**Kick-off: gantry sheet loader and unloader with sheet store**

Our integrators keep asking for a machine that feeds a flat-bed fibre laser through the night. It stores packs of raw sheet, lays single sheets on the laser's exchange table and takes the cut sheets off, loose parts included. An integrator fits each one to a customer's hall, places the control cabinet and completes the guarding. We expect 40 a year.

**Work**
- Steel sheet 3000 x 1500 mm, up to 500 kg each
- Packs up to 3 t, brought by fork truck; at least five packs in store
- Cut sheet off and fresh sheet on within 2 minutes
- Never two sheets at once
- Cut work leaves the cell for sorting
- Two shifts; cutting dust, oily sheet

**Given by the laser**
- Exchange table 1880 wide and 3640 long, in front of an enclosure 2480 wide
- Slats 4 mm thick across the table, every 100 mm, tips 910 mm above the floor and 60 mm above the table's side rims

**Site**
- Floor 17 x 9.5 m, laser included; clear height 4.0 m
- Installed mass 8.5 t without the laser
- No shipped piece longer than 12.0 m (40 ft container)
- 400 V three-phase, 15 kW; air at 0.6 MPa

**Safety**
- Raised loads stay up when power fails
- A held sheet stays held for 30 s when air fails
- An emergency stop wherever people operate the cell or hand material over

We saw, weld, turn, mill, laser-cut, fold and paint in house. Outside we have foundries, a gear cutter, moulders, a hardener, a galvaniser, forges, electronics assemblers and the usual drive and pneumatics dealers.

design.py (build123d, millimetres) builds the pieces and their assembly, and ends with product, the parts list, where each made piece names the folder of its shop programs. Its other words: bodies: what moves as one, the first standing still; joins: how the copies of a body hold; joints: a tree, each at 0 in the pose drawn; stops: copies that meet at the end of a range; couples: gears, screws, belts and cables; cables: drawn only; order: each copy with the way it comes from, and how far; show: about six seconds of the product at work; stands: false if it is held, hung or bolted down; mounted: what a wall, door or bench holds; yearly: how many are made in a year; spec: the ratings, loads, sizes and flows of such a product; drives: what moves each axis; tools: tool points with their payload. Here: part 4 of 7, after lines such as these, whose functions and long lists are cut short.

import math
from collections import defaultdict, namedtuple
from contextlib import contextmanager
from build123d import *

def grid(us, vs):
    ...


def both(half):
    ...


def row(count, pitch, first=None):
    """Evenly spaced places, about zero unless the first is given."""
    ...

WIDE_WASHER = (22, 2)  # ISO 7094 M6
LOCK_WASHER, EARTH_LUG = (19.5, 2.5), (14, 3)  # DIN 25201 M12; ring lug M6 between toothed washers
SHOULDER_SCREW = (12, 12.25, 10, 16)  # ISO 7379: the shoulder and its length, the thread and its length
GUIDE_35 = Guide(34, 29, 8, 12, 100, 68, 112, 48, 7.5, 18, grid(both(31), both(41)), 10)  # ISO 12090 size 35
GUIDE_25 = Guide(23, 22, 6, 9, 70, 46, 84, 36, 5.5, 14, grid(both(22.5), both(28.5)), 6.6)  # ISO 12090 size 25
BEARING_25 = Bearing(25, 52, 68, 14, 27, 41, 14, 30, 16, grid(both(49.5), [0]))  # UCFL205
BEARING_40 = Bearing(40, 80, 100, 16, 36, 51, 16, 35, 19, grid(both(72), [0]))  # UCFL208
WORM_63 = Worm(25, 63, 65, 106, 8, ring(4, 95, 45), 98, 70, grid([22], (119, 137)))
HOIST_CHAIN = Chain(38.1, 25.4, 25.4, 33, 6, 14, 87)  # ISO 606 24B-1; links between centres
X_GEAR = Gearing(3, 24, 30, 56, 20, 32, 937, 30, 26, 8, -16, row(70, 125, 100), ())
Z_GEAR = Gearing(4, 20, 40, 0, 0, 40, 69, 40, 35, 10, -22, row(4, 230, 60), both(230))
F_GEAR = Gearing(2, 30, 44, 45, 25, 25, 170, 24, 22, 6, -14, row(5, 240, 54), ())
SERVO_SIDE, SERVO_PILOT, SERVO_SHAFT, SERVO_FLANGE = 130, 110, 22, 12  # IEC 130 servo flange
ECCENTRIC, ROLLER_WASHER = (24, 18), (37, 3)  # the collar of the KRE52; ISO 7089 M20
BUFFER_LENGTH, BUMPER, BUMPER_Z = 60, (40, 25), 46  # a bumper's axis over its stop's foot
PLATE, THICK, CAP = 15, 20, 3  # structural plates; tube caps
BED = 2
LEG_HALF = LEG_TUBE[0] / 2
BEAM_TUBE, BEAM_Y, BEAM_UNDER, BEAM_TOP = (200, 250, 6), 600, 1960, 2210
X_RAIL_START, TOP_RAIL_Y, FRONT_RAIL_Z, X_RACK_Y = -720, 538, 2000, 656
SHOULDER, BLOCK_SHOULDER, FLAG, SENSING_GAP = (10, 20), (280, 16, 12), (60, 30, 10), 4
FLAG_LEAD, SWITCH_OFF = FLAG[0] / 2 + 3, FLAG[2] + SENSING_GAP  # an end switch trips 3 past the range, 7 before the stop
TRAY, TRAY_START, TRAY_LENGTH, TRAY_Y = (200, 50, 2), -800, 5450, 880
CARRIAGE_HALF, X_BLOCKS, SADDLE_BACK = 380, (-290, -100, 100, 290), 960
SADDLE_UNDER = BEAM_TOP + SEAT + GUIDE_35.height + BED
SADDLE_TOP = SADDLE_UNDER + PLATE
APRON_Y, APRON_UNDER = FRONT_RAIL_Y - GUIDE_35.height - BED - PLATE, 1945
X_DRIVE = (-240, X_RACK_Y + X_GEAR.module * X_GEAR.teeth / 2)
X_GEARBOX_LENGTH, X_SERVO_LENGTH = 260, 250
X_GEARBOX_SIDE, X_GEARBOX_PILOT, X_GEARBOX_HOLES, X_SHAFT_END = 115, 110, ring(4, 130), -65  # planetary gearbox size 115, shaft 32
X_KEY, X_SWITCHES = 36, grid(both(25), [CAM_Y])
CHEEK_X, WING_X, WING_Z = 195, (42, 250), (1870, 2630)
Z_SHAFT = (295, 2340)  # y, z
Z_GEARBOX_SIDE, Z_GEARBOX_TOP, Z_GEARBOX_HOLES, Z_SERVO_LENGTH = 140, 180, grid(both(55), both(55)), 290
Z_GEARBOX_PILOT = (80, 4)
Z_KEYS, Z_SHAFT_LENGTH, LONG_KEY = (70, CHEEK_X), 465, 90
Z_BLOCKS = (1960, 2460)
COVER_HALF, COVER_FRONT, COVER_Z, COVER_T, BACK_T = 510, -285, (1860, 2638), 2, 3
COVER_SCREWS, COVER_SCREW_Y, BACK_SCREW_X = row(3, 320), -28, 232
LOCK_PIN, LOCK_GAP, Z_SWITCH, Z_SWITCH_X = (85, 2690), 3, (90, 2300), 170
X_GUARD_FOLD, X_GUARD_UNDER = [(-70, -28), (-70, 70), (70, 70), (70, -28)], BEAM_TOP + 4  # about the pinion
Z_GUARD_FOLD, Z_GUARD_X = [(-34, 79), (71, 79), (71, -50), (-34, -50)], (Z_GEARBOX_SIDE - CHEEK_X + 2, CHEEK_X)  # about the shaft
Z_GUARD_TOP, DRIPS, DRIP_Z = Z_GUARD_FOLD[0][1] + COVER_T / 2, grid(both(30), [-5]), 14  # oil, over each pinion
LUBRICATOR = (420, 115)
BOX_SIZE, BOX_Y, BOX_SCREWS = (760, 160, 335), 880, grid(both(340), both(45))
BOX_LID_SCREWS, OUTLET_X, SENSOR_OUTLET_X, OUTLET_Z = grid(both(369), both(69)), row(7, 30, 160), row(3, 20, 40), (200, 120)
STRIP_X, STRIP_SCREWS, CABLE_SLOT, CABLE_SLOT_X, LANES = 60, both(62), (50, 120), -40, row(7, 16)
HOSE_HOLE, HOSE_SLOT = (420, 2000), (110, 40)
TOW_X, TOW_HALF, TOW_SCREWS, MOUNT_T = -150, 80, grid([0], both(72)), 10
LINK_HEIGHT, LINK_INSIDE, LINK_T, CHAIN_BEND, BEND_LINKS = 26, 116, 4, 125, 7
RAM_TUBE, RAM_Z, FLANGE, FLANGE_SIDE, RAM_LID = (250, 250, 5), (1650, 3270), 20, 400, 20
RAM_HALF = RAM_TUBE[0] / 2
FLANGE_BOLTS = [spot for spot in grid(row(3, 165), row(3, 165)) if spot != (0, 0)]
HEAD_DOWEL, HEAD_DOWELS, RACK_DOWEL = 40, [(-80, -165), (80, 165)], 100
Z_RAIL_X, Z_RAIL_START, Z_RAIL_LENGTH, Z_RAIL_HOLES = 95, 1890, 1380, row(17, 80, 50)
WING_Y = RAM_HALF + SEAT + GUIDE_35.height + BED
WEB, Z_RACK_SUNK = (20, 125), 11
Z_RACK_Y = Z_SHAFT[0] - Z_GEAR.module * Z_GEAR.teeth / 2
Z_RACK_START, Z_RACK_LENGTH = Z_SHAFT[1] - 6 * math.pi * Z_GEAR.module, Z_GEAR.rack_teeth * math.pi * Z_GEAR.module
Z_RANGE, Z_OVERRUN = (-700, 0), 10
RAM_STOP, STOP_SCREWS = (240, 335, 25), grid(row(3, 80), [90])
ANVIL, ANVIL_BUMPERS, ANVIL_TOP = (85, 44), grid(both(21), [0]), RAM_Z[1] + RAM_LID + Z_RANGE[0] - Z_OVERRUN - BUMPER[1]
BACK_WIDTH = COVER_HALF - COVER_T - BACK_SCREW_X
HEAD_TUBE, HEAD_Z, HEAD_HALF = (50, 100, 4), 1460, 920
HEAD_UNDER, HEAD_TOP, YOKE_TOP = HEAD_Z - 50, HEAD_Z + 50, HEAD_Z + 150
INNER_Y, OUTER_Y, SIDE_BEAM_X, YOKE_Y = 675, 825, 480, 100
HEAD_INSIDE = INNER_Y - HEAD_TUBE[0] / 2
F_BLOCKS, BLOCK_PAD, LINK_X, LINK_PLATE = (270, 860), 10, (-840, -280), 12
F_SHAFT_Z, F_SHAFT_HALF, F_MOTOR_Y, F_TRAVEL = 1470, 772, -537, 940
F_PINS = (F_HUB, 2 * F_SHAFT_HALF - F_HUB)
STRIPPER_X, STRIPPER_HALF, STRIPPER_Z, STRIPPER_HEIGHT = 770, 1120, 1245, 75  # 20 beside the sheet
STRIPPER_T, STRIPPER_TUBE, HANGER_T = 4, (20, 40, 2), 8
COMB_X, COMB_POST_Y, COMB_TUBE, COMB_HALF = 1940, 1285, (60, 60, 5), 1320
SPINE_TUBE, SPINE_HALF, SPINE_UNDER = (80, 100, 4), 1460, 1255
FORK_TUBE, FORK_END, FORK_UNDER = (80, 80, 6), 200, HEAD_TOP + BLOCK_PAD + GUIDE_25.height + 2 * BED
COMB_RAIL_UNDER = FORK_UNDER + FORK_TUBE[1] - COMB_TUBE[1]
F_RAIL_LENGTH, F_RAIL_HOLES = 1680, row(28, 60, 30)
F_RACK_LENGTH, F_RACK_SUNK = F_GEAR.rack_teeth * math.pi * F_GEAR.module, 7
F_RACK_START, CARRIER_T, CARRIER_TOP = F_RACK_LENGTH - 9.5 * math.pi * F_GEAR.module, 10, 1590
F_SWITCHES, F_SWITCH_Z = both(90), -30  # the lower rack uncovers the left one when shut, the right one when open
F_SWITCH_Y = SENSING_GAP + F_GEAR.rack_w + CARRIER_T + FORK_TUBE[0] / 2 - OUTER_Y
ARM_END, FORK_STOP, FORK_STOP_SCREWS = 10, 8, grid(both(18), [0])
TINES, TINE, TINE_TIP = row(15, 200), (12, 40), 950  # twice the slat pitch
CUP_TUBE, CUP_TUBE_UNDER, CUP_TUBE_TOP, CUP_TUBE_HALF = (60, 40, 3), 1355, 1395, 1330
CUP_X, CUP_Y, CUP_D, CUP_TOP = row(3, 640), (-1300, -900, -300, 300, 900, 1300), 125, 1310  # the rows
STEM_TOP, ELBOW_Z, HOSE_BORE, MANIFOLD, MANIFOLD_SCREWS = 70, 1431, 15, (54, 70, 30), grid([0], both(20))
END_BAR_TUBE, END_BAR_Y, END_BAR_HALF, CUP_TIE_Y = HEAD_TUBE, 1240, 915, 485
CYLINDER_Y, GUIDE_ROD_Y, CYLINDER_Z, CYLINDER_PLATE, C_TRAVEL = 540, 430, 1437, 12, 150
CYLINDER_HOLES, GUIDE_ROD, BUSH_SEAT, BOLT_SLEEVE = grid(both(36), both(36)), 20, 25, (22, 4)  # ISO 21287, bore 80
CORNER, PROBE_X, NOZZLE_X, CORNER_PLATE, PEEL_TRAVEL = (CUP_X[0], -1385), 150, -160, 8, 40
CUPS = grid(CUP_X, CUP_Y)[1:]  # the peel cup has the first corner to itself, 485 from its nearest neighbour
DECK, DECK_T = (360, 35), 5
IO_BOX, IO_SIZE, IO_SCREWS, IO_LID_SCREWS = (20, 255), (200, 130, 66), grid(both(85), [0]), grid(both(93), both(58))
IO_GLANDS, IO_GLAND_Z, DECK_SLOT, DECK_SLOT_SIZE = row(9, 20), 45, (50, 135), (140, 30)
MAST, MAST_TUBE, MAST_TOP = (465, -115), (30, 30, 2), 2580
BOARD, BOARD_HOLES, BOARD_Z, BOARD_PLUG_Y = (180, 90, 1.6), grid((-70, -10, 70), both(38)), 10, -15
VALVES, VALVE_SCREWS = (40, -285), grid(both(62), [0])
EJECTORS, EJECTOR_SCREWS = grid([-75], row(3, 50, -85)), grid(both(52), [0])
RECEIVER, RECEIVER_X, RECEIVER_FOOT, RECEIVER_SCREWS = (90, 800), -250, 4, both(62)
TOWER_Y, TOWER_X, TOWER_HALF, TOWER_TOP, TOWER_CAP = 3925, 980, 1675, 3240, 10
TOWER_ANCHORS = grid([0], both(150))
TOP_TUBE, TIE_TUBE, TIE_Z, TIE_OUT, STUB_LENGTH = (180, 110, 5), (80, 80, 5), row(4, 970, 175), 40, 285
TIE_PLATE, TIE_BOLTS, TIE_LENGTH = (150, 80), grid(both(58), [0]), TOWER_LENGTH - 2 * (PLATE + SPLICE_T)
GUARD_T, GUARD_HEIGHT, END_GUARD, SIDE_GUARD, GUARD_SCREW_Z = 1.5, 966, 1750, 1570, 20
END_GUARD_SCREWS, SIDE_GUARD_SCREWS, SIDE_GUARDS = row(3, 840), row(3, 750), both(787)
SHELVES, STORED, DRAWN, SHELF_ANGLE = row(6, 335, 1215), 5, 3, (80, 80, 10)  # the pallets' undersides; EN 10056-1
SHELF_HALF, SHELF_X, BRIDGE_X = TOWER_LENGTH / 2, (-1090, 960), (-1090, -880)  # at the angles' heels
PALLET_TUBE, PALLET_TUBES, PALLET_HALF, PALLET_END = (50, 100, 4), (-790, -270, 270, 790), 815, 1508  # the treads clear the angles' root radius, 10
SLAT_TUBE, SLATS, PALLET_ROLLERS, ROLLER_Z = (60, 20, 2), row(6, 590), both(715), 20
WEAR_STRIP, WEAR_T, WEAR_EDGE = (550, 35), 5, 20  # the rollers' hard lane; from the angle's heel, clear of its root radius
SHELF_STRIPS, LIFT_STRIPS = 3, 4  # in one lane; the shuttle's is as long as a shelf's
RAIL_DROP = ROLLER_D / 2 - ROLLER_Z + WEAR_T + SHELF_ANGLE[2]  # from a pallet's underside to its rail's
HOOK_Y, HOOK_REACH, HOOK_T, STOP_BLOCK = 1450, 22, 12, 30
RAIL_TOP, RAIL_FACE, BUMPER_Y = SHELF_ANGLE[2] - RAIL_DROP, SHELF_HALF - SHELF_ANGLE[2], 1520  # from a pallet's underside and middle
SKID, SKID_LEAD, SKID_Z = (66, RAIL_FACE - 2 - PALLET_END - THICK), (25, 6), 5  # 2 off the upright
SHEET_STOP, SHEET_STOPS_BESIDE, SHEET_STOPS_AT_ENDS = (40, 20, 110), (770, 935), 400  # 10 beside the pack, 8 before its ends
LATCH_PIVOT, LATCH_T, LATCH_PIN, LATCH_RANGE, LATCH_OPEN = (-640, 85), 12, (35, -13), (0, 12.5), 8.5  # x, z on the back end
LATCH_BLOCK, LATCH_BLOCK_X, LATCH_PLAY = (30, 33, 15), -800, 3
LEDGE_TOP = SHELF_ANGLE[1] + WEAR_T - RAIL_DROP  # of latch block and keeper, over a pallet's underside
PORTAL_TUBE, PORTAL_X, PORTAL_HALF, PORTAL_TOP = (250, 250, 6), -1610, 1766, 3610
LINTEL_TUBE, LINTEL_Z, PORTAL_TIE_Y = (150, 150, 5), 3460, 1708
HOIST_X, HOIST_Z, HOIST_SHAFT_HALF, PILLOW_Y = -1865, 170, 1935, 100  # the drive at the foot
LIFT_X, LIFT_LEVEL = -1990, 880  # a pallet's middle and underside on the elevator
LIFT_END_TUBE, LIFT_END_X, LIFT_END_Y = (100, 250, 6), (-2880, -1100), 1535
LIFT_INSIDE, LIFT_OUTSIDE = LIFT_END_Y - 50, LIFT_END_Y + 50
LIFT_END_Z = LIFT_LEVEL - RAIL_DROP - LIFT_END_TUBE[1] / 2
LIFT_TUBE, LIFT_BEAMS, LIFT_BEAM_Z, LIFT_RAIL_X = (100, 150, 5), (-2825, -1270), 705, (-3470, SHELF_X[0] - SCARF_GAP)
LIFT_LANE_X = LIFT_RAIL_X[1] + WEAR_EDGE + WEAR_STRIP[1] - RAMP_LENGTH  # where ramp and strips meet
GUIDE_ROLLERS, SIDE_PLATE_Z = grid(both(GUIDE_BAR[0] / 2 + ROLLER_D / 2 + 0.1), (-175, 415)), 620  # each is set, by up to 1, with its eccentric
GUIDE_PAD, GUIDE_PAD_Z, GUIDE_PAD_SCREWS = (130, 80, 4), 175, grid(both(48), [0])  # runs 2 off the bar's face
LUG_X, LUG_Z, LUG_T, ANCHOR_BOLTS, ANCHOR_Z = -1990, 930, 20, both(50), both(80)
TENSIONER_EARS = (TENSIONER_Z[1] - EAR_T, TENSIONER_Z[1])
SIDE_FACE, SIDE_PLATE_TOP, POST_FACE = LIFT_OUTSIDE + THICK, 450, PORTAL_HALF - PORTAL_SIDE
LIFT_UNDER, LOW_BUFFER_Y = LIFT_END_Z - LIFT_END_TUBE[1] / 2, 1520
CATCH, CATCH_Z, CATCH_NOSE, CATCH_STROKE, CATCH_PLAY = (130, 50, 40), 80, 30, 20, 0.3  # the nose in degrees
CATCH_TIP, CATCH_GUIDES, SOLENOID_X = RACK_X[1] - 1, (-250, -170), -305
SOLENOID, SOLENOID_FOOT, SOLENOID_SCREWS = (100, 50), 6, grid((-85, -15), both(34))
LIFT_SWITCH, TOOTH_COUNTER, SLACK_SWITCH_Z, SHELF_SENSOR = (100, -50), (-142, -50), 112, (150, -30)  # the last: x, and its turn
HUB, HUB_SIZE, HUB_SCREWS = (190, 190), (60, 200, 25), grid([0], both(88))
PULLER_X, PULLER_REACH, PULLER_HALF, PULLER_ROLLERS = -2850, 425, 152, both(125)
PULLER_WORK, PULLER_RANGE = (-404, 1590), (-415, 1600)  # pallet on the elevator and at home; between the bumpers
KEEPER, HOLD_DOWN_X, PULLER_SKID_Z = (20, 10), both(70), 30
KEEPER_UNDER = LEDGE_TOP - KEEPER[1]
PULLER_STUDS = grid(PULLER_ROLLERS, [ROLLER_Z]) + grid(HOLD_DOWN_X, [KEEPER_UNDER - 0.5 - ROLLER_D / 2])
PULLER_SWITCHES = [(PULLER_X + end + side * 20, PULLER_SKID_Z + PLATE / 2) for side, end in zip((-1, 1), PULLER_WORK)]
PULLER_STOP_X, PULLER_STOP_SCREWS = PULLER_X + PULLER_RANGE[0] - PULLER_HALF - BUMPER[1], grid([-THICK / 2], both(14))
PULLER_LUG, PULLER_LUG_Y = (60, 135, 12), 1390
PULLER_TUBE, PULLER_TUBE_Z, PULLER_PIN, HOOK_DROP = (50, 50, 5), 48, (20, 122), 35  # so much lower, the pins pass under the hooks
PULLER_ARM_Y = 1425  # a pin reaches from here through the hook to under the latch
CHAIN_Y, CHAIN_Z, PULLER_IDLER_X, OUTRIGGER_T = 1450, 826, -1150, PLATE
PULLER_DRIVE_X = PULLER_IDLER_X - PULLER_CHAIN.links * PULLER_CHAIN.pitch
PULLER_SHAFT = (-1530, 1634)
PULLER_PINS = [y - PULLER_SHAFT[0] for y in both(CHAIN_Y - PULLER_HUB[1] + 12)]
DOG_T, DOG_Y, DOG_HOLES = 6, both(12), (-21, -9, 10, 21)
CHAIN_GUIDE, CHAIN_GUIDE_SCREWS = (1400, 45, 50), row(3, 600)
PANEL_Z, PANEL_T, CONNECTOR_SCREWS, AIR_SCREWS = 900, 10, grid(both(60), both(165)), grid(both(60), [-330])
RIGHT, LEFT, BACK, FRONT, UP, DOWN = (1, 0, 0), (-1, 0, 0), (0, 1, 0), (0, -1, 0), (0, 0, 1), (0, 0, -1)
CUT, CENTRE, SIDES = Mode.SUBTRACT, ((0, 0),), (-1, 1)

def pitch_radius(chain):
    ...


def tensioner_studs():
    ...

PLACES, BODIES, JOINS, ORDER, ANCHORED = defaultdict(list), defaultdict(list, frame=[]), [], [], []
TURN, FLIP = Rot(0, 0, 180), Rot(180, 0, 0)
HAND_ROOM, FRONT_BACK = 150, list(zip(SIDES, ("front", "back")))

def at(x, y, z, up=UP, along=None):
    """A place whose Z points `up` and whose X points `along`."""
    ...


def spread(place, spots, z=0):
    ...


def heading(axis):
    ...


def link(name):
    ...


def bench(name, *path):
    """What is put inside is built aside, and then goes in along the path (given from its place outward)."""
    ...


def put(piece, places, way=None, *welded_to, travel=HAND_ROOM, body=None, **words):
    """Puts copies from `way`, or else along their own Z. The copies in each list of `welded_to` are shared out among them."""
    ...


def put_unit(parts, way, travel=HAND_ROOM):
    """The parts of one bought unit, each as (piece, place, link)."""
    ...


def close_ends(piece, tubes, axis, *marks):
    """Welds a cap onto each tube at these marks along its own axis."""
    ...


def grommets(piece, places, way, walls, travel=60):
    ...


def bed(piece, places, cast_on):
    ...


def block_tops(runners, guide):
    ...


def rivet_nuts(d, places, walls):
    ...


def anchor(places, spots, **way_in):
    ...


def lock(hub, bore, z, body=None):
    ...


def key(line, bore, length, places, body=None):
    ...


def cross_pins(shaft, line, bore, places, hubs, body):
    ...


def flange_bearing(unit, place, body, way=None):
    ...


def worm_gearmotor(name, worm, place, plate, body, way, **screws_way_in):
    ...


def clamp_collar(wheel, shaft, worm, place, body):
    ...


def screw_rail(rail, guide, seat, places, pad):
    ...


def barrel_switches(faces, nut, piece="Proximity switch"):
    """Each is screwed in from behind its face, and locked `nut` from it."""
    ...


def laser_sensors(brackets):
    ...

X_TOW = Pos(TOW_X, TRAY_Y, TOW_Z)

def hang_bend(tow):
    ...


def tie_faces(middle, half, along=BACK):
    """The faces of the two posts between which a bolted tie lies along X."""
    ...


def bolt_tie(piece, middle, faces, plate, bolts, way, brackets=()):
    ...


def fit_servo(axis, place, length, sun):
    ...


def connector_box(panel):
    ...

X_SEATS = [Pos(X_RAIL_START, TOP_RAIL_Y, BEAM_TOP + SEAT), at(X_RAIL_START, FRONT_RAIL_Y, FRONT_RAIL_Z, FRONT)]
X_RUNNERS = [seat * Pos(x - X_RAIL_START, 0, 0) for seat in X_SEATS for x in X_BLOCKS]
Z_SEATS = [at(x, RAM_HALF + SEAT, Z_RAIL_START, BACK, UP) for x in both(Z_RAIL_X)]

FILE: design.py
def erect_carriage():
    middle, saddle_top = sum(WING_Z) / 2, Pos(0, 0, SADDLE_TOP)
    with bench("carriage", (0, 0, 500)):
        apron = put("Apron", Pos(0, APRON_Y, APRON_UNDER))
        saddle = put("Saddle", Pos(0, APRON_Y, SADDLE_UNDER), UP, apron)
        for seat, plate, way in zip(X_SEATS, (saddle, apron), (DOWN, BACK)):
            put("Block shoulder", [seat * Pos(x - X_RAIL_START, 0, 0) for x in both(sum(X_BLOCKS[2:]) / 2)], way, plate)
        cheeks = put("Carriage cheek", [Pos(x, *Z_SHAFT) for x in (-CHEEK_X - THICK, CHEEK_X)], FRONT, apron, saddle, travel=200)
        wings = put("Carriage wing", [at(side * Z_RAIL_X, WING_Y + PLATE / 2, middle, UP, (side, 0, 0)) for side in SIDES], FRONT, cheeks)
        anvils = [Pos(x, WING_Y + 4, ANVIL_TOP - THICK) for x in both(WING_X[0] + ANVIL[0] / 2)]
        put("Stop anvil", anvils, UP, wings)
        put("Run anchor", spread(X_TOW, TOW_SCREWS, LINK_HEIGHT / 2), DOWN, saddle)
        put("Lock bracket", Pos(-RAM_HALF - LOCK_GAP - PLATE, *LOCK_PIN), UP, wings[:1])
        put("Switch bracket", Pos(Z_SWITCH_X, *Z_SWITCH), FRONT, wings[1:])
        shroud = put("X guard", Pos(*X_DRIVE, X_GUARD_UNDER), DOWN, saddle)
        put("X guard floor", Pos(*X_DRIVE, X_GUARD_UNDER), DOWN, shroud)
        lift_blocks = [seat * Pos(z - Z_RAIL_START, 0, 0) for seat in Z_SEATS for z in Z_BLOCKS]
        put("Bumper", [spot for anvil in anvils for spot in spread(anvil, ANVIL_BUMPERS, THICK)])
        bed("Z block bed", block_tops(lift_blocks, GUIDE_35), wings)
        put("Guide block 35", lift_blocks, FRONT)
        put("Cap screw M10x30", [spot for runner in lift_blocks for spot in spread(runner, GUIDE_35.holes, GUIDE_35.height + BED + PLATE)], travel=50)
    put("Cap screw M10x30", [spot for runner in X_RUNNERS for spot in spread(runner, GUIDE_35.holes, GUIDE_35.height + BED + PLATE)])
    barrel_switches(spread(Pos(0, 0, BEAM_TOP + SWITCH_OFF), X_SWITCHES), SADDLE_TOP - BEAM_TOP - SWITCH_OFF)

    drive = at(*X_DRIVE, SADDLE_TOP, UP, FRONT)
    motor, hub = drive * Pos(0, 0, X_GEARBOX_LENGTH), drive * Pos(0, 0, X_SHAFT_END)
    with bench("x gearbox", (0, 0, 400)):
        _, sun, _ = put_unit([("X gearbox", drive, None), ("X gearbox sun", motor, "x rotor"), ("X planet carrier", drive, "x pinion")], UP)
        key(drive, X_GEAR.bore, X_KEY, [(X_SHAFT_END - PLATE) / 2], "x pinion")
        put("X pinion", hub, DOWN, body="x pinion")
        lock(hub, X_GEAR.bore, X_GEAR.face + X_GEAR.hub_l / 2, "x pinion")
    put("Cap screw M8x25", spread(drive, X_GEARBOX_HOLES, SERVO_FLANGE))
    fit_servo("X", motor, X_SERVO_LENGTH, sun)

    box = saddle_top * Pos(0, BOX_Y, 0)
    hang_bend(X_TOW)
    put("Terminal box", box)
    put("Button screw M6x12", spread(box, BOX_SCREWS, 1.5), travel=400)
    grommets("Cable entry", [box * Pos(CABLE_SLOT_X, TRAY_Y - BOX_Y, 1.5)], UP, saddle, travel=400)
    put("Terminal strip", box * Pos(STRIP_X, 0, 1.5), travel=400)
    put("Cap screw M5x16", spread(box, grid([STRIP_X], STRIP_SCREWS), 8), travel=400)
    put("Terminal box lid", box * Pos(0, 0, BOX_SIZE[2] - 2))
    put("Button screw M6x12", spread(box, BOX_LID_SCREWS, BOX_SIZE[2]))


def erect_lift():
    with link("ram"):
        with bench("ram", (0, 0, -1480)):
            ram = put("Ram tube", Pos(0, 0, RAM_Z[0]))
            flange = put("Ram flange", Pos(0, 0, RAM_Z[0] - FLANGE), DOWN, ram)
            put("Ram gusset", [at(side * RAM_HALF, y, RAM_Z[0], UP, (side, 0, 0)) for side in SIDES for y in both(82)], UP, ram, flange)
            put("Ram lid", Pos(0, 0, RAM_Z[1]), UP, ram)
            web = put("Rack web", Pos(0, RAM_HALF, Z_RACK_START), BACK, ram)
            pads = put("Ram pad", Z_SEATS, BACK, ram)
            put("Ram gusset", [at(x, RAM_HALF, WING_Z[0] - 10, DOWN, BACK) for x in both(Z_RAIL_X)], BACK, ram)  # upper stops, under the wings
            put("Ram flag", [at(RAM_HALF, Z_SWITCH[0], Z_SWITCH[1] - end - side * FLAG_LEAD, RIGHT, UP) for side, end in zip(SIDES, Z_RANGE)], RIGHT, ram)
            for side, z in ((-1, Z_RACK_START), (1, Z_RACK_START + Z_RACK_LENGTH)):
                rack = at(side * WEB[0] / 2, Z_RACK_Y, z, (side, 0, 0), (0, 0, -side))
                put("Z rack", rack)
                put("Cap screw M10x45", spread(rack, grid(Z_GEAR.holes, [Z_GEAR.screw_y]), Z_GEAR.rack_w - Z_RACK_SUNK))
            dowels = [at(-RACK_DOWEL / 2, Z_RACK_Y + Z_GEAR.screw_y, Z_RACK_START + Z_RACK_LENGTH / 2 + z, RIGHT) for z in Z_GEAR.dowels]
            JOINS.extend([dowel, *web, "press"] for dowel in put("Rack dowel", dowels))
            for seat, pad in zip(Z_SEATS, pads):
                screw_rail("Z rail", GUIDE_35, seat, Z_RAIL_HOLES, [pad])
        top = Pos(0, 0, RAM_Z[1] + RAM_LID)
        put("Ram stop", top)
        put("Bolt M16x45", spread(top, STOP_SCREWS, RAM_STOP[2]))

    line = at(-CHEEK_X, *Z_SHAFT, RIGHT)
    motor, bearing = line * at(0, Z_GEARBOX_TOP, Z_GEARBOX_SIDE / 2, BACK, LEFT), line * Pos(0, 0, 2 * CHEEK_X + THICK)
    with bench("z gearbox", (Z_GEARBOX_PILOT[1] + 0.5, 0, 0), (0, 0, 1100)):
        _, sun, _ = put_unit([("Z gearbox", line, None), ("Z gearbox sun", motor, "z rotor"), ("Z bevel wheel", line, "z shaft")], UP)
    put("Cap screw M10x35", spread(line * FLIP, Z_GEARBOX_HOLES, THICK))
    with link("z shaft"):
        into_mesh = [(0, 15, 0), (0, 0, 1100)]
        put("Z pinion", [line * Pos(0, 0, CHEEK_X + x) for x in (-WEB[0] / 2 - Z_GEAR.face, WEB[0] / 2)], path=into_mesh)
        put("Pinion spacer", line * Pos(0, 0, CHEEK_X - WEB[0] / 2), path=into_mesh)
        with bench("z shaft", (500, 0, 0)):
            put("Z shaft", line)
            key(line, Z_GEAR.bore, LONG_KEY, Z_KEYS)
        put("Shaft washer", line * FLIP)
        put("Lock washer", line * FLIP * Pos(0, 0, 6))
        put("Bolt M12x25", line * FLIP * Pos(0, 0, 6 + LOCK_WASHER[1]))
    flange_bearing(BEARING_40, bearing, "z shaft")
    lock(bearing, BEARING_40.bore, BEARING_40.collar - 7, "z shaft")
    fit_servo("Z", motor, Z_SERVO_LENGTH, sun)
    put("Lock pin", at(-RAM_HALF - LOCK_GAP - PLATE, *LOCK_PIN, LEFT), travel=40)
    barrel_switches([at(RAM_HALF + SWITCH_OFF, *Z_SWITCH, RIGHT)], Z_SWITCH_X + THICK - RAM_HALF - SWITCH_OFF)
    with bench("z guard", (0, 120, 0), (0, 0, 700)):
        hood, drips = put("Z guard", Pos(0, *Z_SHAFT)), spread(Pos(0, *Z_SHAFT), DRIPS, Z_GUARD_TOP)
        put("Z guard side", Pos(-Z_GUARD_X[0], *Z_SHAFT), FRONT, hood)
        put("Z guard end", Pos(CHEEK_X, *Z_SHAFT) * TURN, RIGHT, hood)
        for piece, drip in zip(("Drip elbow", "Drip tee"), drips):
            put(piece, drip)
        put("Nut M12", [drip * FLIP * Pos(0, 0, COVER_T) for drip in drips], travel=30)
    put("Cap screw M10x30", [Pos(CHEEK_X + THICK, *Z_SHAFT) * at(0, y, z, RIGHT) for y, z in Z_GEARBOX_HOLES[1::2]])

    backs = [at(side * BACK_SCREW_X, WING_Y, sum(WING_Z) / 2, (0, 0, side), (side, 0, 0)) for side in SIDES]
    sheets = put("Cover back", backs, UP, travel=800)
    rivet_nuts(6, [back * at(BACK_WIDTH, COVER_SCREW_Y, z, RIGHT) for back in backs for z in COVER_SCREWS], sheets)
    grommets("Cover grommet", [back * at(HOSE_HOLE[0] - BACK_SCREW_X, 0, HOSE_HOLE[1] - sum(WING_Z) / 2, BACK) for back in backs], BACK, sheets)
    put("Button screw M6x12", [back * at(0, -BACK_T, z, FRONT) for back in backs for z in COVER_SCREWS])
    with bench("cover", (0, -500, 0)):
        cover = put("Carriage cover", Pos(0, COVER_FRONT, COVER_Z[0]))
        put("Cover lid", Pos(0, 0, COVER_Z[1]), UP, cover)
        put("Lubricator", Pos(*LUBRICATOR, COVER_Z[1] + COVER_T))
        put("Nut M12", Pos(*LUBRICATOR, COVER_Z[1]) * FLIP)
    put("Button screw M6x12", [back * at(BACK_WIDTH + COVER_T, COVER_SCREW_Y, z, RIGHT) for back in backs for z in COVER_SCREWS])


FORK_BLOCKS = [(side * x, end * (INNER_Y if side > 0 else OUTER_Y)) for side in SIDES for end in SIDES for x in F_BLOCKS]
FORK_RUNNERS = [at(x, y, FORK_UNDER - BED, DOWN) for x, y in FORK_BLOCKS]
CYLINDERS = grid(both(CUP_X[2]), both(CYLINDER_Y))
GUIDE_RODS = grid(both(CUP_X[2]), both(GUIDE_ROD_Y))
FORK_LINE = at(0, -F_SHAFT_HALF, F_SHAFT_Z, BACK, LEFT)
FORK_MOTOR = FORK_LINE * Pos(0, 0, F_SHAFT_HALF + F_MOTOR_Y)
FORK_BEARINGS = [at(0, end * (HEAD_INSIDE - THICK), F_SHAFT_Z, (0, -end, 0), (end, 0, 0)) for end in SIDES]


def weld_head_frame():
    sides = put("Side beam", [Pos(x, 0, HEAD_Z) for x in both(SIDE_BEAM_X)])
    inner = put("Guide beam", [Pos(0, y, HEAD_Z) for y in both(INNER_Y)], UP, sides[:1], sides[1:])
    ties = put("Link plate", [Pos(x, y, HEAD_UNDER - LINK_PLATE) for y in both((INNER_Y + OUTER_Y) / 2) for x in LINK_X], DOWN, inner)
    outer = put("Outer beam", [Pos(-HEAD_HALF, y, HEAD_Z) for y in both(OUTER_Y)], UP, ties[::2], ties[1::2])
    yokes = put("Yoke beam", [Pos(0, y, YOKE_TOP - HEAD_TUBE[1] / 2) for y in both(YOKE_Y)], UP, sides[:1], sides[1:])
    close_ends("Head cap", outer, RIGHT, HEAD_HALF - FORK_END)
    close_ends("Head cap", inner, RIGHT, -HEAD_HALF)
    stops = [at(side * HEAD_HALF, y, HEAD_Z, (side, 0, 0)) for side, half in zip(SIDES, (OUTER_Y, INNER_Y)) for y in both(half)]
    put("Bumper plate", stops, None, outer + inner)
    close_ends("Head cap", yokes, RIGHT, *both(SIDE_BEAM_X + HEAD_TUBE[0] / 2))
    flange = put("Head plate", Pos(0, 0, YOKE_TOP), UP, yokes[:1], yokes[1:])
    deck = put("Valve deck", Pos(*DECK, YOKE_TOP), UP, yokes[:1], yokes[1:])
    mast = put("Cable mast", Pos(*MAST, YOKE_TOP + DECK_T), UP, deck)
    put("Mast arm", at(MAST[0] - MAST_TUBE[0] / 2, MAST[1], MAST_TOP - 20, LEFT), LEFT, mast)
    put("Mast cap", Pos(*MAST, MAST_TOP), UP, mast)
    pads = put("Block pad", spread(Pos(0, 0, HEAD_TOP), FORK_BLOCKS), UP, outer + inner)
    put("Bearing plate", [bearing * Pos(0, 0, -THICK) for bearing in FORK_BEARINGS], None, inner)
    put("Torque arm", FORK_MOTOR, UP, sides[:1])
    plates = put("Cylinder plate", [at(side * CUP_X[2], end * CYLINDER_Y, CYLINDER_Z - CYLINDER_PLATE / 2, (0, 0, side * end), (side, 0, 0))
                                    for side, end in grid(SIDES, SIDES)], DOWN, sides, inner * 2)
    for side in SIDES:
        outward = at(side * STRIPPER_X, 0, STRIPPER_Z, UP, (side, 0, 0))
        hangers = put("Stripper hanger", [outward * Pos(0, side * y, 0) for y in both(INNER_Y)], DOWN, inner)
        blade = put("Stripper bar", outward, (side, 0, 0), hangers[:1], hangers[1:])
        back = put("Stripper tube", outward * Pos(STRIPPER_T + STRIPPER_TUBE[0] / 2, 0, 50), (side, 0, 0), blade)
        close_ends("Stripper cap", back, BACK, *both(STRIPPER_HALF - CAP))
    put("Bumper", [stop * Pos(0, 0, PLATE) for stop in stops])
    JOINS.extend([dowel, *flange, "press"] for dowel in put("Head dowel", spread(Pos(0, 0, YOKE_TOP), HEAD_DOWELS)))
    bed("Fork block bed", block_tops(FORK_RUNNERS, GUIDE_25), pads)
    feet = [at(RECEIVER_X + x, y, HEAD_TOP, DOWN) for y in both(YOKE_Y) for x in RECEIVER_SCREWS]
    rivet_nuts(6, feet, yokes)
    put("Air receiver", Pos(RECEIVER_X, 0, HEAD_TOP), DOWN)
    put("Button screw M6x12", [foot * Pos(0, 0, RECEIVER_FOOT) for foot in feet])
    grommets("Deck grommet", spread(Pos(*DECK, YOKE_TOP), [DECK_SLOT], DECK_T), UP, deck)
    bushes = put("Guide bush", [at(x, y, CYLINDER_Z, DOWN) for x, y in GUIDE_RODS], UP)
    JOINS.extend([bush, plate, "press"] for bush, plate in zip(bushes, plates))


def build_comb(side):
    """The right comb (1) has the inner arms and the upper racks, the left (-1) the outer arms and the lower racks."""
    turn, arm_y, outward = at(0, 0, 0, UP, (side, 0, 0)), INNER_Y if side > 0 else OUTER_Y, (side, 0, 0)
    spine_z, rail_z, pitch_r = SPINE_UNDER + SPINE_TUBE[1] / 2, COMB_RAIL_UNDER + COMB_TUBE[1] / 2, F_GEAR.module * F_GEAR.teeth / 2
    heels = [turn * at(FORK_END, y, FORK_UNDER + FORK_TUBE[1] / 2, LEFT) for y in both(arm_y)]
    with bench(f"comb {side}", (side * 800, 0, 0)):
        spine = put("Comb spine", turn * Pos(COMB_X, 0, spine_z))
        put("Tine", [turn * Pos(COMB_X, y, SPINE_UNDER) for y in TINES], DOWN, spine)
        posts = put("Comb post", [turn * Pos(COMB_X, y, SPINE_UNDER + SPINE_TUBE[1]) for y in (*both(arm_y), 0, *both(COMB_POST_Y))], UP, spine)
        rail = put("Comb rail", turn * Pos(COMB_X, 0, rail_z), UP, *[[post] for post in posts])
        close_ends("Spine cap", spine, BACK, *both(SPINE_HALF))
        close_ends("Comb cap", rail, BACK, *both(COMB_HALF))
        arms = put("Fork arm", [turn * Pos(FORK_END, y, FORK_UNDER + FORK_TUBE[1] / 2) for y in both(arm_y)], UP, rail, posts[:2])
        put("Arm end", [heel * Pos(0, 0, -ARM_END) for heel in heels], None, arms, travel=30)
        carrier_y, screw_z = arm_y + side * (FORK_TUBE[0] + CARRIER_T) / 2, F_SHAFT_Z + side * (pitch_r - F_GEAR.screw_y)
        put("Upper rack carrier" if side > 0 else "Lower rack carrier", [turn * Pos(F_RACK_START, y, screw_z) * TURN for y in both(carrier_y)], DOWN, arms)
        for end, arm in zip(SIDES, arms[::side]):
            screw_rail("Fork rail", GUIDE_25, at(side * FORK_END, end * arm_y, FORK_UNDER - BED, DOWN, outward), F_RAIL_HOLES, [arm])
            seat, away = end * (carrier_y + side * CARRIER_T / 2), (0, end * side, 0)
            put("Fork rack", at(side * (F_RACK_START - F_RACK_LENGTH * (end == side)), seat, F_SHAFT_Z + side * pitch_r, away, (end, 0, 0)))
            put("Cap screw M6x25", [at(side * (F_RACK_START - x), seat + away[1] * (F_GEAR.rack_w - F_RACK_SUNK), screw_z, away) for x in F_GEAR.holes[:-1]])
    put("Fork stop", heels, travel=30)
    put("Cap screw M8x16", [spot for heel in heels for spot in spread(heel, FORK_STOP_SCREWS, FORK_STOP)], travel=40)


def build_cup_frame():
    middle = (CUP_TUBE_UNDER + CUP_TUBE_TOP) / 2
    corner = Pos(*CORNER, CUP_TUBE_TOP + CORNER_PLATE)
    with bench("cup frame", (0, 0, -400)):
        tubes = put("Cup tube", [Pos(x, 0, middle) for x in CUP_X])
        put("Cup tie", spread(Pos(0, 0, middle), grid(both(CUP_X[2] / 2), both(CUP_TIE_Y))), UP, tubes[1:2], tubes[::2])
        end_bars = put("Cup end bar", [Pos(0, y, CUP_TUBE_TOP + END_BAR_TUBE[1] / 2) for y in both(END_BAR_Y)], UP, *[[name] for name in tubes])
        close_ends("Head cap", end_bars, RIGHT, *both(END_BAR_HALF))
        close_ends("Cup tube cap", tubes, BACK, *both(CUP_TUBE_HALF))
        put("Bolt sleeve", spread(Pos(0, 0, CUP_TUBE_UNDER), sorted(CYLINDERS + GUIDE_RODS)), UP, tubes[::2])
        put("Stem sleeve", spread(Pos(0, 0, CUP_TUBE_UNDER), grid(CUP_X, CUP_Y)), DOWN, tubes)
        put("Corner bracket", Pos(*CORNER, CUP_TUBE_TOP), UP, tubes[:1], end_bars[:1])
        grommets("Hose grommet", [at(x, y - END_BAR_TUBE[0] / 2, ELBOW_Z, FRONT) for y in both(END_BAR_Y) for x in CUP_X], FRONT, end_bars)
        put("Guide rod", spread(Pos(0, 0, CUP_TUBE_TOP), GUIDE_RODS))
        put("Bolt M12x60", [at(x, y, CUP_TUBE_UNDER, DOWN) for x, y in GUIDE_RODS])
        put("Cup stem", spread(Pos(0, 0, CUP_TUBE_UNDER), CUPS), DOWN)
        put("Nut M16", spread(Pos(0, 0, CUP_TUBE_TOP), CUPS))
        put("Suction cup", spread(Pos(0, 0, CUP_TOP), CUPS), DOWN)
        put("Hose elbow", [at(x, y, ELBOW_Z, UP, (LEFT, RIGHT)[CUP_Y.index(y) % 2]) for x, y in CUPS])
        manifolds = [Pos(x, 0, CUP_TUBE_TOP) for x in CUP_X]
        rivet_nuts(5, [spot for place in manifolds for spot in spread(place, MANIFOLD_SCREWS)], tubes)
        put("Vacuum manifold", manifolds)
        put("Cap screw M5x16", [spot for place in manifolds for spot in spread(place, MANIFOLD_SCREWS, 8)])
        put_unit([("Peel barrel", corner, None), ("Peel piston", corner, "peel cup")], UP)
        put("Thickness probe", corner * Pos(PROBE_X, 0, 0))
        put("Air nozzle", corner * Pos(NOZZLE_X, 0, 0))
        for piece, x in (("Nose nut", 0), ("Switch nut", PROBE_X), ("Nut M12", NOZZLE_X)):
            put(piece, corner * at(x, 0, -CORNER_PLATE, DOWN))
        put("Suction cup", Pos(*CORNER, CUP_TOP), DOWN, body="peel cup")
    put("Bolt M12x60", [at(x, y, CUP_TUBE_UNDER, DOWN) for x, y in CYLINDERS])


def fit_valve_deck():
    deck = Pos(*DECK, YOKE_TOP + DECK_T)
    put("Valve block", spread(deck, [VALVES]))
    put("Ejector", spread(deck, EJECTORS))
    for spots, screws in (([VALVES], VALVE_SCREWS), (EJECTORS, EJECTOR_SCREWS)):
        put("Cap screw M5x16", [spot for place in spread(deck, spots) for spot in spread(place, screws, 8)])
    box = deck * Pos(*IO_BOX)
    put("Board box", box)
    put("Cap screw M5x10", spread(box, IO_SCREWS, 3))
    put("Head board", box * Pos(0, 0, BOARD_Z))
    put("Cap screw M3x8", spread(box, BOARD_HOLES, BOARD_Z + BOARD[2]))
    put("Board box lid", box * Pos(0, 0, IO_SIZE[2]))
    put("Cap screw M3x8", spread(box, IO_LID_SCREWS, IO_SIZE[2] + 3))


def erect_head():
    with bench("head", (0, 0, -760)):
        weld_head_frame()
        put("Guide block 25", FORK_RUNNERS, UP)
        put("Cap screw M6x25", [spot for runner in FORK_RUNNERS for spot in spread(runner * FLIP, GUIDE_25.holes, GUIDE_25.flange - GUIDE_25.height)])
        for cylinder in spread(Pos(0, 0, CYLINDER_Z), CYLINDERS):
            put_unit([("Cylinder barrel", cylinder, None), ("Cylinder piston", cylinder, "cup frame")], UP)
            put("Cap screw M10x30", spread(cylinder * FLIP, CYLINDER_HOLES, CYLINDER_PLATE))
        put("Floating joint", spread(Pos(0, 0, CUP_TUBE_TOP), CYLINDERS), DOWN, body="cup frame")
        put("Proximity switch", [at(x, F_SWITCH_Y, HEAD_Z + F_SWITCH_Z, BACK) for x in F_SWITCHES], FRONT)
        put("Switch nut", [at(x, -HEAD_INSIDE - HEAD_TUBE[0], HEAD_Z + F_SWITCH_Z, FRONT) for x in F_SWITCHES], travel=60)
        for bearing in FORK_BEARINGS:
            flange_bearing(BEARING_25, bearing, "fork shaft", UP)
        wheel = worm_gearmotor("Fork", WORM_63, FORK_MOTOR, HANGER_T, "fork shaft", UP)
        shaft = put("Fork shaft", FORK_LINE, FRONT, travel=1700, body="fork shaft")
        clamp_collar(wheel, shaft, WORM_63, FORK_MOTOR, "fork shaft")
        for bearing in FORK_BEARINGS:
            lock(bearing, BEARING_25.bore, BEARING_25.collar - 7, "fork shaft")
        for side, name in zip(SIDES, ("left comb", "right comb")):
            with link(name):
                build_comb(side)
        front = put("Fork pinion", FORK_LINE, FRONT, body="fork shaft")
        back = put("Fork pinion", FORK_LINE * Pos(0, 0, 2 * F_SHAFT_HALF) * FLIP, BACK, body="fork shaft")
        cross_pins(shaft, FORK_LINE, F_GEAR.bore, F_PINS, front + back, "fork shaft")
        with link("cup frame"):
            build_cup_frame()
        fit_valve_deck()
    put("Bolt M16x40", spread(Pos(0, 0, RAM_Z[0]), FLANGE_BOLTS), travel=60)


def ends(x, half, z, middle=TOWER_Y, outward=1):
    """Two places, at the front and at the back of a station, with their Y pointing out (1) or in (-1)."""
    return [at(x, middle + end * half, z, UP, (end * outward, 0, 0)) for end in SIDES]

SIDE_TIES = [at(TOWER_X + TIE_OUT, TOWER_Y, z, UP, BACK) for z in TIE_Z]
TOP_TIES = [at(x, TOWER_Y, TOWER_TOP - TIE_TUBE[1] / 2, UP, BACK) for x in both(TOWER_X)]
TOWER_PANEL = at(TOWER_X + LEG_HALF, TOWER_Y - TOWER_HALF, PANEL_Z, RIGHT)
# Two beams look down past every shelf: at the rail joints, and just before the hooks of the pallets that are home
OVERHANG_SENSORS = [at(side * TIE_TUBE[0] / 2 - TOWER_X, TOWER_Y - HOOK_Y, TOWER_TOP - 20, (side, 0, 0), DOWN) for side in SIDES]


def handed(rail, end):
    return rail if end < 0 else f"Back {rail.lower()}"


def weld_lane(rail, end, x, z, count, middle=TOWER_Y, along=RIGHT, ramp=True):
    """Butts wear strips along a front (-1) or back (1) rail from x on, with the ramp before them. Gives the strips."""
    length, width = WEAR_STRIP
    start = at(x, middle + end * (SHELF_HALF - WEAR_EDGE - width / 2), z + RAIL_TOP, UP, along)
    put(handed("Wear ramp", end), [start] * ramp, UP, rail)
    return [name for step in row(count, length, length / 2) for name in put("Wear strip", start * Pos(step, 0, 0), UP, rail)]


def erect_tower_frame(end):
    """The front (-1) or back (1) frame, with one rail of each shelf. Gives the shelves' lanes."""
    k, corners, shelves, lanes = end > 0, [Pos(x, TOWER_Y + end * TOWER_HALF, 0) for x in both(TOWER_X)], [], []

    def weld_rail(piece, x, z, posts):
        rail = put(piece, ends(x, SHELF_HALF, z - RAIL_DROP, outward=-1)[k], (0, -end, 0), *[[post] for post in posts])
        put("Rail corbel", at(SHELF_X[0] + 55, TOWER_Y + end * SHELF_HALF, z - RAIL_DROP, DOWN, (0, -end, 0)), (0, -end, 0), rail, posts[:1])
        return rail

    with bench(f"tower frame {end}", (0, 0, 300)):
        ANCHORED.extend(put("Tower plate", corners))
        posts = put("Tower post", [corner * Pos(0, 0, PLATE) for corner in corners], UP, ANCHORED[-2:])
        put("Top beam", ends(0, TOWER_HALF, TOWER_TOP - TOP_TUBE[1] / 2)[k], UP, posts[:1], posts[1:])
        put("End tie", [ends(0, TOWER_HALF + TIE_OUT, z, outward=-1)[k] for z in TIE_Z[1 - k:]], (0, end, 0), posts[:1], posts[1:])
        put("Tie pad", [tie_faces(tie, SHELF_HALF, UP)[k] for tie in SIDE_TIES], None, posts[1:])
        put("Tie pad", [tie_faces(tie, SHELF_HALF)[k] for tie in TOP_TIES], None, posts)
        for piece, corner, post in zip(("Post flange", "Tower cap"), corners, posts):
            put(piece, corner * Pos(0, 0, TOWER_TOP), UP, [post])
        if end < 0:
            put("Service panel", TOWER_PANEL, RIGHT, posts[1:])
        weld_lane(weld_rail(handed("Bridge rail", end), 0, LIFT_LEVEL, posts[:1]), end, BRIDGE_X[1], LIFT_LEVEL, 0)
        for z in SHELVES:
            shelves += weld_rail("Shelf rail", sum(SHELF_X) / 2, z, posts)
            lanes.append(weld_lane(shelves[-1:], end, BRIDGE_X[1], z, SHELF_STRIPS))
        put("Bumper", [pallet_stops("Shelf stop", z, TOWER_Y, end, [rail]) for z, rail in zip(SHELVES, shelves)], travel=30)
    anchor(corners, TOWER_ANCHORS)
    return lanes


def erect_tower():
    front, back = ends(0, TOWER_HALF + TIE_OUT, 0, outward=-1)
    right, face = at(TOWER_X + TIE_OUT, TOWER_Y, 0, UP, BACK), -TIE_TUBE[0] / 2
    shelves = list(zip(*map(erect_tower_frame, SIDES)))
    for tie in SIDE_TIES:
        bolt_tie("Side tie", tie, tie_faces(tie, SHELF_HALF, UP), "Tie plate", TIE_BOLTS, (300, 0, 0))
    for side, tie in zip(SIDES, TOP_TIES):
        bolt_tie("Top tie", tie, tie_faces(tie, SHELF_HALF), "Tie plate", TIE_BOLTS, (side * 300, 0, 0), OVERHANG_SENSORS * (side < 0))
    laser_sensors(OVERHANG_SENSORS)
    connector_box(TOWER_PANEL)
    for k in range(STORED):
        build_pallet(k, shelves[k], (-2000, 0, 0))
    levels = [(low + high) / 2 for low, high in zip(TIE_Z, TIE_Z[1:])]
    for piece, screws, places in (
            ("End guard", END_GUARD_SCREWS, [front * Pos(0, face, z) for z in levels[1:]] + [back * Pos(0, face, z) for z in levels]),
            ("Side guard", SIDE_GUARD_SCREWS, [right * Pos(x, face, z) for x in SIDE_GUARDS for z in levels])):
        for place in places:
            put(piece, place, heading((place * TURN).y_axis))
        put("Button screw M5x10", [place * at(x, -GUARD_T, z, FRONT) for place in places
                                   for x, z in grid(screws, both(levels[0] - TIE_Z[0] - GUARD_SCREW_Z))], travel=40)


def pallet_stops(piece, z, middle, end, rail):
    """At home, a pallet stands between two bumpers and the latch block. Gives the bumper's place."""
    stop, (_, reach, height) = Pos(PALLET_HALF + BUMPER[1], middle + end * BUMPER_Y, z + RAIL_TOP), LATCH_BLOCK
    put(piece, stop, UP, rail, travel=100)
    if end > 0:
        put(piece.replace("stop", "latch block"), Pos(LATCH_BLOCK_X, middle + RAIL_FACE - reach, z + LEDGE_TOP - height / 2), FRONT, rail)
    return stop * at(0, 0, BUMPER_Z, LEFT)


def end_rollers(end_bars, studs):
    places = [end * at(x, THICK, z, BACK) for end in end_bars for x, z in studs]
    rollers = put("Track roller", places)
    put("Nut M20x1.5", [place * FLIP * Pos(0, 0, THICK) for place in places], travel=30)
    return rollers


PALLETS = [*[("drawn pallet" if k == DRAWN else "frame", TOWER_Y, SHELVES[k]) for k in range(STORED)], ("shuttle", 0, LIFT_LEVEL)]  # link, y, z


def latch_pivot(y, z):
    return (LATCH_PIVOT[0], y + PALLET_END + THICK, z + LATCH_PIVOT[1])


def build_pallet(k, lanes, *way_out):
    body, y, z = PALLETS[k]
    faces, pivot, (stop_x, stop_y) = ends(0, PALLET_END, z, y), Pos(*latch_pivot(y, z)), SHEET_STOPS_BESIDE
    with link(body):
        with bench(f"pallet at {z}", *way_out):
            tubes = put("Pallet tube", [Pos(x, y, z + PALLET_TUBE[1] / 2) for x in PALLET_TUBES])
            end_bars = put("Pallet end", faces, UP, *[[name] for name in tubes])
            slats = put("Pallet slat", [Pos(0, y + slat, z + PALLET_TUBE[1] + SLAT_TUBE[1] / 2) for slat in SLATS], UP, tubes[:1], tubes[-1:])
            close_ends("Slat cap", slats, RIGHT, *both(PALLET_HALF - CAP))
            put("Pallet hook", [Pos(-PALLET_HALF, y + hook, z) for hook in both(HOOK_Y)], LEFT, tubes[:1])
            put("Side skid", [face * Pos(x, THICK, SKID_Z) for face in faces for x in both(PALLET_HALF - SKID[0] / 2)], UP, end_bars)
            put("Sheet stop", [face * Pos(x, THICK / 2, PALLET_TUBE[1]) for face in faces for x in both(SHEET_STOPS_AT_ENDS)], UP, end_bars)
            put("Sheet stop", [at(side * stop_x, y + end * stop_y, z + PALLET_TUBE[1], UP, (0, -side, 0)) for side, end in grid(SIDES, SIDES)],
                UP, tubes[::3], 2 * slats[1::3])
            rollers = end_rollers(faces, grid(PALLET_ROLLERS, [ROLLER_Z]))
            JOINS.append([*put("Cross pin 8x40", pivot * at(LATCH_PIN[0], -THICK, LATCH_PIN[1], BACK)), end_bars[1], "press"])
        put("Pallet latch", pivot * Pos(0, (SHOULDER_SCREW[1] - LATCH_T) / 2, 0), UP, travel=100, body=f"latch {k + 1}")
        put("Shoulder screw", pivot * at(0, 0, 0, BACK), travel=40)
    if k != DRAWN:
        front, back = lanes
        JOINS.extend([roller, strip, "rests"] for roller, strip in zip(rollers, (front[-1], front[0], back[0], back[-1])))


def side_face(end, x, z, out=0):
    """On the outside of the elevator's front (-1) or back (1) side plate, with Z pointing out."""
    return at(PORTAL_X + x, TOWER_Y + end * (SIDE_FACE + out), SIDE_PLATE_Z + z, (0, end, 0))


# The switches' faces. A tooth counter gives the speed of its end of the elevator; a slack-chain switch sees the roller over its anchor.
END_SWITCH = side_face(1, *LIFT_SWITCH, POST_FACE - SWITCH_OFF - SIDE_FACE) * FLIP
TOOTH_COUNTERS = [side_face(end, *TOOTH_COUNTER, POST_FACE - THICK - SENSING_GAP - SIDE_FACE) * FLIP for end in SIDES]
SLACK_SWITCH_X = HOIST_X - pitch_radius(HOIST_CHAIN) - HOIST_CHAIN.roller / 2 - SENSING_GAP
SLACK_SWITCHES = [at(SLACK_SWITCH_X, TOWER_Y + y, LUG_Z + SLACK_SWITCH_Z, LEFT) for y in both(PORTAL_HALF)]
PULLER_END_SWITCHES = [at(x, TOWER_Y + RAIL_FACE + 1, LIFT_LEVEL + z, BACK) for x, z in PULLER_SWITCHES]
SHELF_SENSORS = [Pos(PORTAL_X + SHELF_SENSOR[0], TOWER_Y + SIDE_FACE - THICK / 2, SIDE_PLATE_Z + SIDE_PLATE_TOP) * Rot(0, 0, SHELF_SENSOR[1])]


def fit_elevator_end(end, name):
    """Chain anchor, guide rollers and pad, catch and switches."""
    lug, pad, solenoid = Pos(LUG_X, TOWER_Y + end * PORTAL_HALF, LUG_Z), side_face(end, 0, GUIDE_PAD_Z), side_face(end, SOLENOID_X, CATCH_Z)
    rollers, bolt = [side_face(end, *spot) for spot in GUIDE_ROLLERS], Pos(side_face(end, CATCH_TIP, CATCH_Z, CATCH[1] / 2 + CATCH_PLAY).position)
    put("Chain anchor", lug, RIGHT)
    put("Bolt M16x40", [lug * at(-LUG_T, 0, z, LEFT) for z in ANCHOR_BOLTS])
    put("Nut M12", spread(lug, tensioner_studs(), TENSIONER_EARS[1]), DOWN)
    put("Chain tensioner", lug, DOWN)
    put("Nut M12", [lug * at(x, y, TENSIONER_EARS[0], DOWN) for x, y in tensioner_studs()])
    put("Guide roller", rollers)
    for piece, z in (("Roller washer", THICK), ("Nut M20x1.5", THICK + ROLLER_WASHER[1])):
        put(piece, [roller * FLIP * Pos(0, 0, z) for roller in rollers], travel=30)
    put("Guide pad", pad)
    for piece, z in (("Wide washer", 0), ("Cap screw M6x20", WIDE_WASHER[1])):
        put(piece, spread(pad, GUIDE_PAD_SCREWS, GUIDE_PAD[2] + z))
    put("Catch bolt", bolt, LEFT, body=f"{name} catch")
    put_unit([("Catch solenoid", solenoid, None), ("Catch plunger", bolt * at(-CATCH[0], 0, 0, LEFT), f"{name} catch")], LEFT)
    put("Cap screw M6x20", spread(solenoid, SOLENOID_SCREWS, SOLENOID_FOOT))
    barrel_switches([TOOTH_COUNTERS[end > 0]], POST_FACE - THICK - SENSING_GAP - LIFT_OUTSIDE)
    barrel_switches([SLACK_SWITCHES[end > 0]], SLACK_SWITCH_X - LUG_X + LUG_T)


def build_elevator():
    line = at(PULLER_DRIVE_X, TOWER_Y + PULLER_SHAFT[0], CHAIN_Z, BACK, DOWN)
    idlers = [at(PULLER_IDLER_X, TOWER_Y + end * CHAIN_Y, CHAIN_Z, (0, -end, 0)) for end in SIDES]
    with bench("elevator", (-600, 0, 0)):
        beams = put("Lift beam", [Pos(x, TOWER_Y, LIFT_BEAM_Z) for x in LIFT_BEAMS])
        end_beams = put("Lift end beam", ends(LIFT_X, LIFT_END_Y, LIFT_END_Z), UP, beams[:1], beams[1:], travel=250)
        close_ends("Lift cap", end_beams, RIGHT, *both(LIFT_END_X[1] - LIFT_X))
        put("Outrigger", [Pos(PULLER_DRIVE_X, TOWER_Y + y, CHAIN_Z) for y in both(LIFT_INSIDE - OUTRIGGER_T / 2)], UP, end_beams)
        put("Idler plate", [idler * Pos(0, 0, CHAIN_Y - LIFT_INSIDE) for idler in idlers], None, end_beams)
        for end, place, beam in zip(SIDES, ends(0, SHELF_HALF, LIFT_LEVEL - RAIL_DROP, outward=-1), end_beams):
            keeper = Pos(sum(LIFT_RAIL_X) / 2, TOWER_Y + end * (RAIL_FACE - KEEPER[0] / 2), LIFT_LEVEL + KEEPER_UNDER + KEEPER[1] / 2)
            rail = put(handed("Lift rail", end), place, UP, [beam])
            weld_lane(rail, end, LIFT_LANE_X, LIFT_LEVEL, LIFT_STRIPS, along=LEFT)
            put("Rail keeper", keeper, UP, rail)
        plates = put("Lift side plate", [Pos(PORTAL_X, TOWER_Y + y, SIDE_PLATE_Z) for y in both(LIFT_OUTSIDE + THICK / 2)], UP, end_beams, travel=550)
        put("Chain lug", ends(LUG_X - LUG_T / 2, PORTAL_HALF, LUG_Z), LEFT, plates)
        for x in CATCH_GUIDES:
            put("Catch guide", ends(PORTAL_X + x, SIDE_FACE, SIDE_PLATE_Z + CATCH_Z), DOWN, plates)
        put("Buffer striker", ends(PORTAL_X, LIFT_END_Y, LIFT_UNDER - THICK), DOWN, end_beams)
        put("Sensor bracket", SHELF_SENSORS, UP, plates[1:])
        inner = [Pos(PULLER_X + PULLER_RANGE[1] - PULLER_TUBE[0] / 2 + BUMPER[1], TOWER_Y + y, LIFT_BEAM_Z + LIFT_TUBE[1] / 2) for y in both(PULLER_LUG_Y)]
        outer = [Pos(PULLER_STOP_X, TOWER_Y + y, LIFT_LEVEL + RAIL_TOP) for y in both(BUMPER_Y)]
        put("Shuttle stop", inner, UP, beams[1:])  # the same plate as on the shuttle
        with link("puller"):
            build_puller()
        put("Puller stop", outer)
        put("Cap screw M8x25", [stop * at(x, y, -SHELF_ANGLE[2], DOWN) for stop in outer for x, y in PULLER_STOP_SCREWS])
        put("Bumper", [stop * at(0, 0, BUMPER_Z, way) for stops, way in ((outer, RIGHT), (inner, LEFT)) for stop in stops], travel=30)
        for end, name in FRONT_BACK:
            fit_elevator_end(end, name)
        barrel_switches([END_SWITCH], POST_FACE - SWITCH_OFF - LIFT_OUTSIDE)
        barrel_switches(PULLER_END_SWITCHES, SHELF_ANGLE[2] - 1)
        laser_sensors(SHELF_SENSORS)
        put("Sensor hub", side_face(1, *HUB))
        put("Button screw M6x12", spread(side_face(1, *HUB), HUB_SCREWS, 4))
        guides = ends(LIFT_X, LIFT_INSIDE, CHAIN_Z)
        for end, guide in zip(SIDES, guides):
            put("Chain guide", guide, (0, -end, 0))
        washers = [guide * at(x, -CHAIN_GUIDE[1], 0, FRONT) for guide in guides for x in CHAIN_GUIDE_SCREWS]
        put("Wide washer", washers)
        put("Cap screw M6x55", [washer * Pos(0, 0, WIDE_WASHER[1]) for washer in washers])
        for idler, name in zip(idlers, ("front", "back")):
            put_unit([("Idler stud", idler, None), ("Idler sprocket", idler, f"{name} puller idler")], heading(idler.z_axis))
        wheels = [at(PULLER_DRIVE_X, TOWER_Y + end * CHAIN_Y, CHAIN_Z, (0, -end, 0), DOWN) for end in SIDES]
        hubs = put("Puller sprocket", wheels, UP, body="puller shaft")
        shaft = put("Puller shaft", line, travel=3300, body="puller shaft")
        bearing, motor = at(PULLER_DRIVE_X, TOWER_Y - LIFT_INSIDE, CHAIN_Z, FRONT), line * Pos(0, 0, LIFT_INSIDE - PULLER_SHAFT[0])
        flange_bearing(BEARING_25, bearing, "puller shaft")
        lock(bearing, BEARING_25.bore, BEARING_25.collar - 7, "puller shaft")
        wheel = worm_gearmotor("Puller", WORM_63, motor, OUTRIGGER_T, "puller shaft", BACK, path=[(0, -100, 0), (-500, 0, 0)])
        clamp_collar(wheel, shaft, WORM_63, motor, "puller shaft")
        cross_pins(shaft, line, WORM_63.bore, PULLER_PINS, hubs, "puller shaft")
        put("Puller chain", [at(PULLER_DRIVE_X, TOWER_Y + y, CHAIN_Z, BACK) for y in both(CHAIN_Y)], in_place="wound")


def build_puller():
    level, faces = LIFT_LEVEL + PULLER_TUBE_Z, ends(PULLER_X, PALLET_END, LIFT_LEVEL)
    with bench("puller", (-1200, 0, 0)):
        cross = put("Puller bar", Pos(PULLER_X, TOWER_Y, level))
        put("Side skid", [face * Pos(0, THICK, PULLER_SKID_Z) for face in faces], UP, put("Puller end", faces, UP, cross))
        arms = put("Puller arm", [Pos(PULLER_X, TOWER_Y + y, level) for y in both(PULLER_ARM_Y)], RIGHT, cross)
        put("Puller pin", [at(PULLER_X + PULLER_REACH, TOWER_Y + end * (PULLER_ARM_Y - HOOK_T / 2), level, (0, end, 0)) for end in SIDES], RIGHT, arms)
        put("Puller lug", [at(PULLER_X - PULLER_TUBE[0] / 2, TOWER_Y + y, level + 15 - PULLER_LUG[1] / 2, LEFT) for y in both(PULLER_LUG_Y)], LEFT, cross)
        put("Chain dog", [Pos(PULLER_X, TOWER_Y + y + side, LIFT_LEVEL) for y, side in grid(both(CHAIN_Y), DOG_Y)], DOWN, cross)
        end_rollers(faces, PULLER_STUDS)


LINTEL, UNDER_ELEVATOR = at(PORTAL_X, TOWER_Y, LINTEL_Z, UP, BACK), [(0, 0, 60), (-1800, 0, 0)]
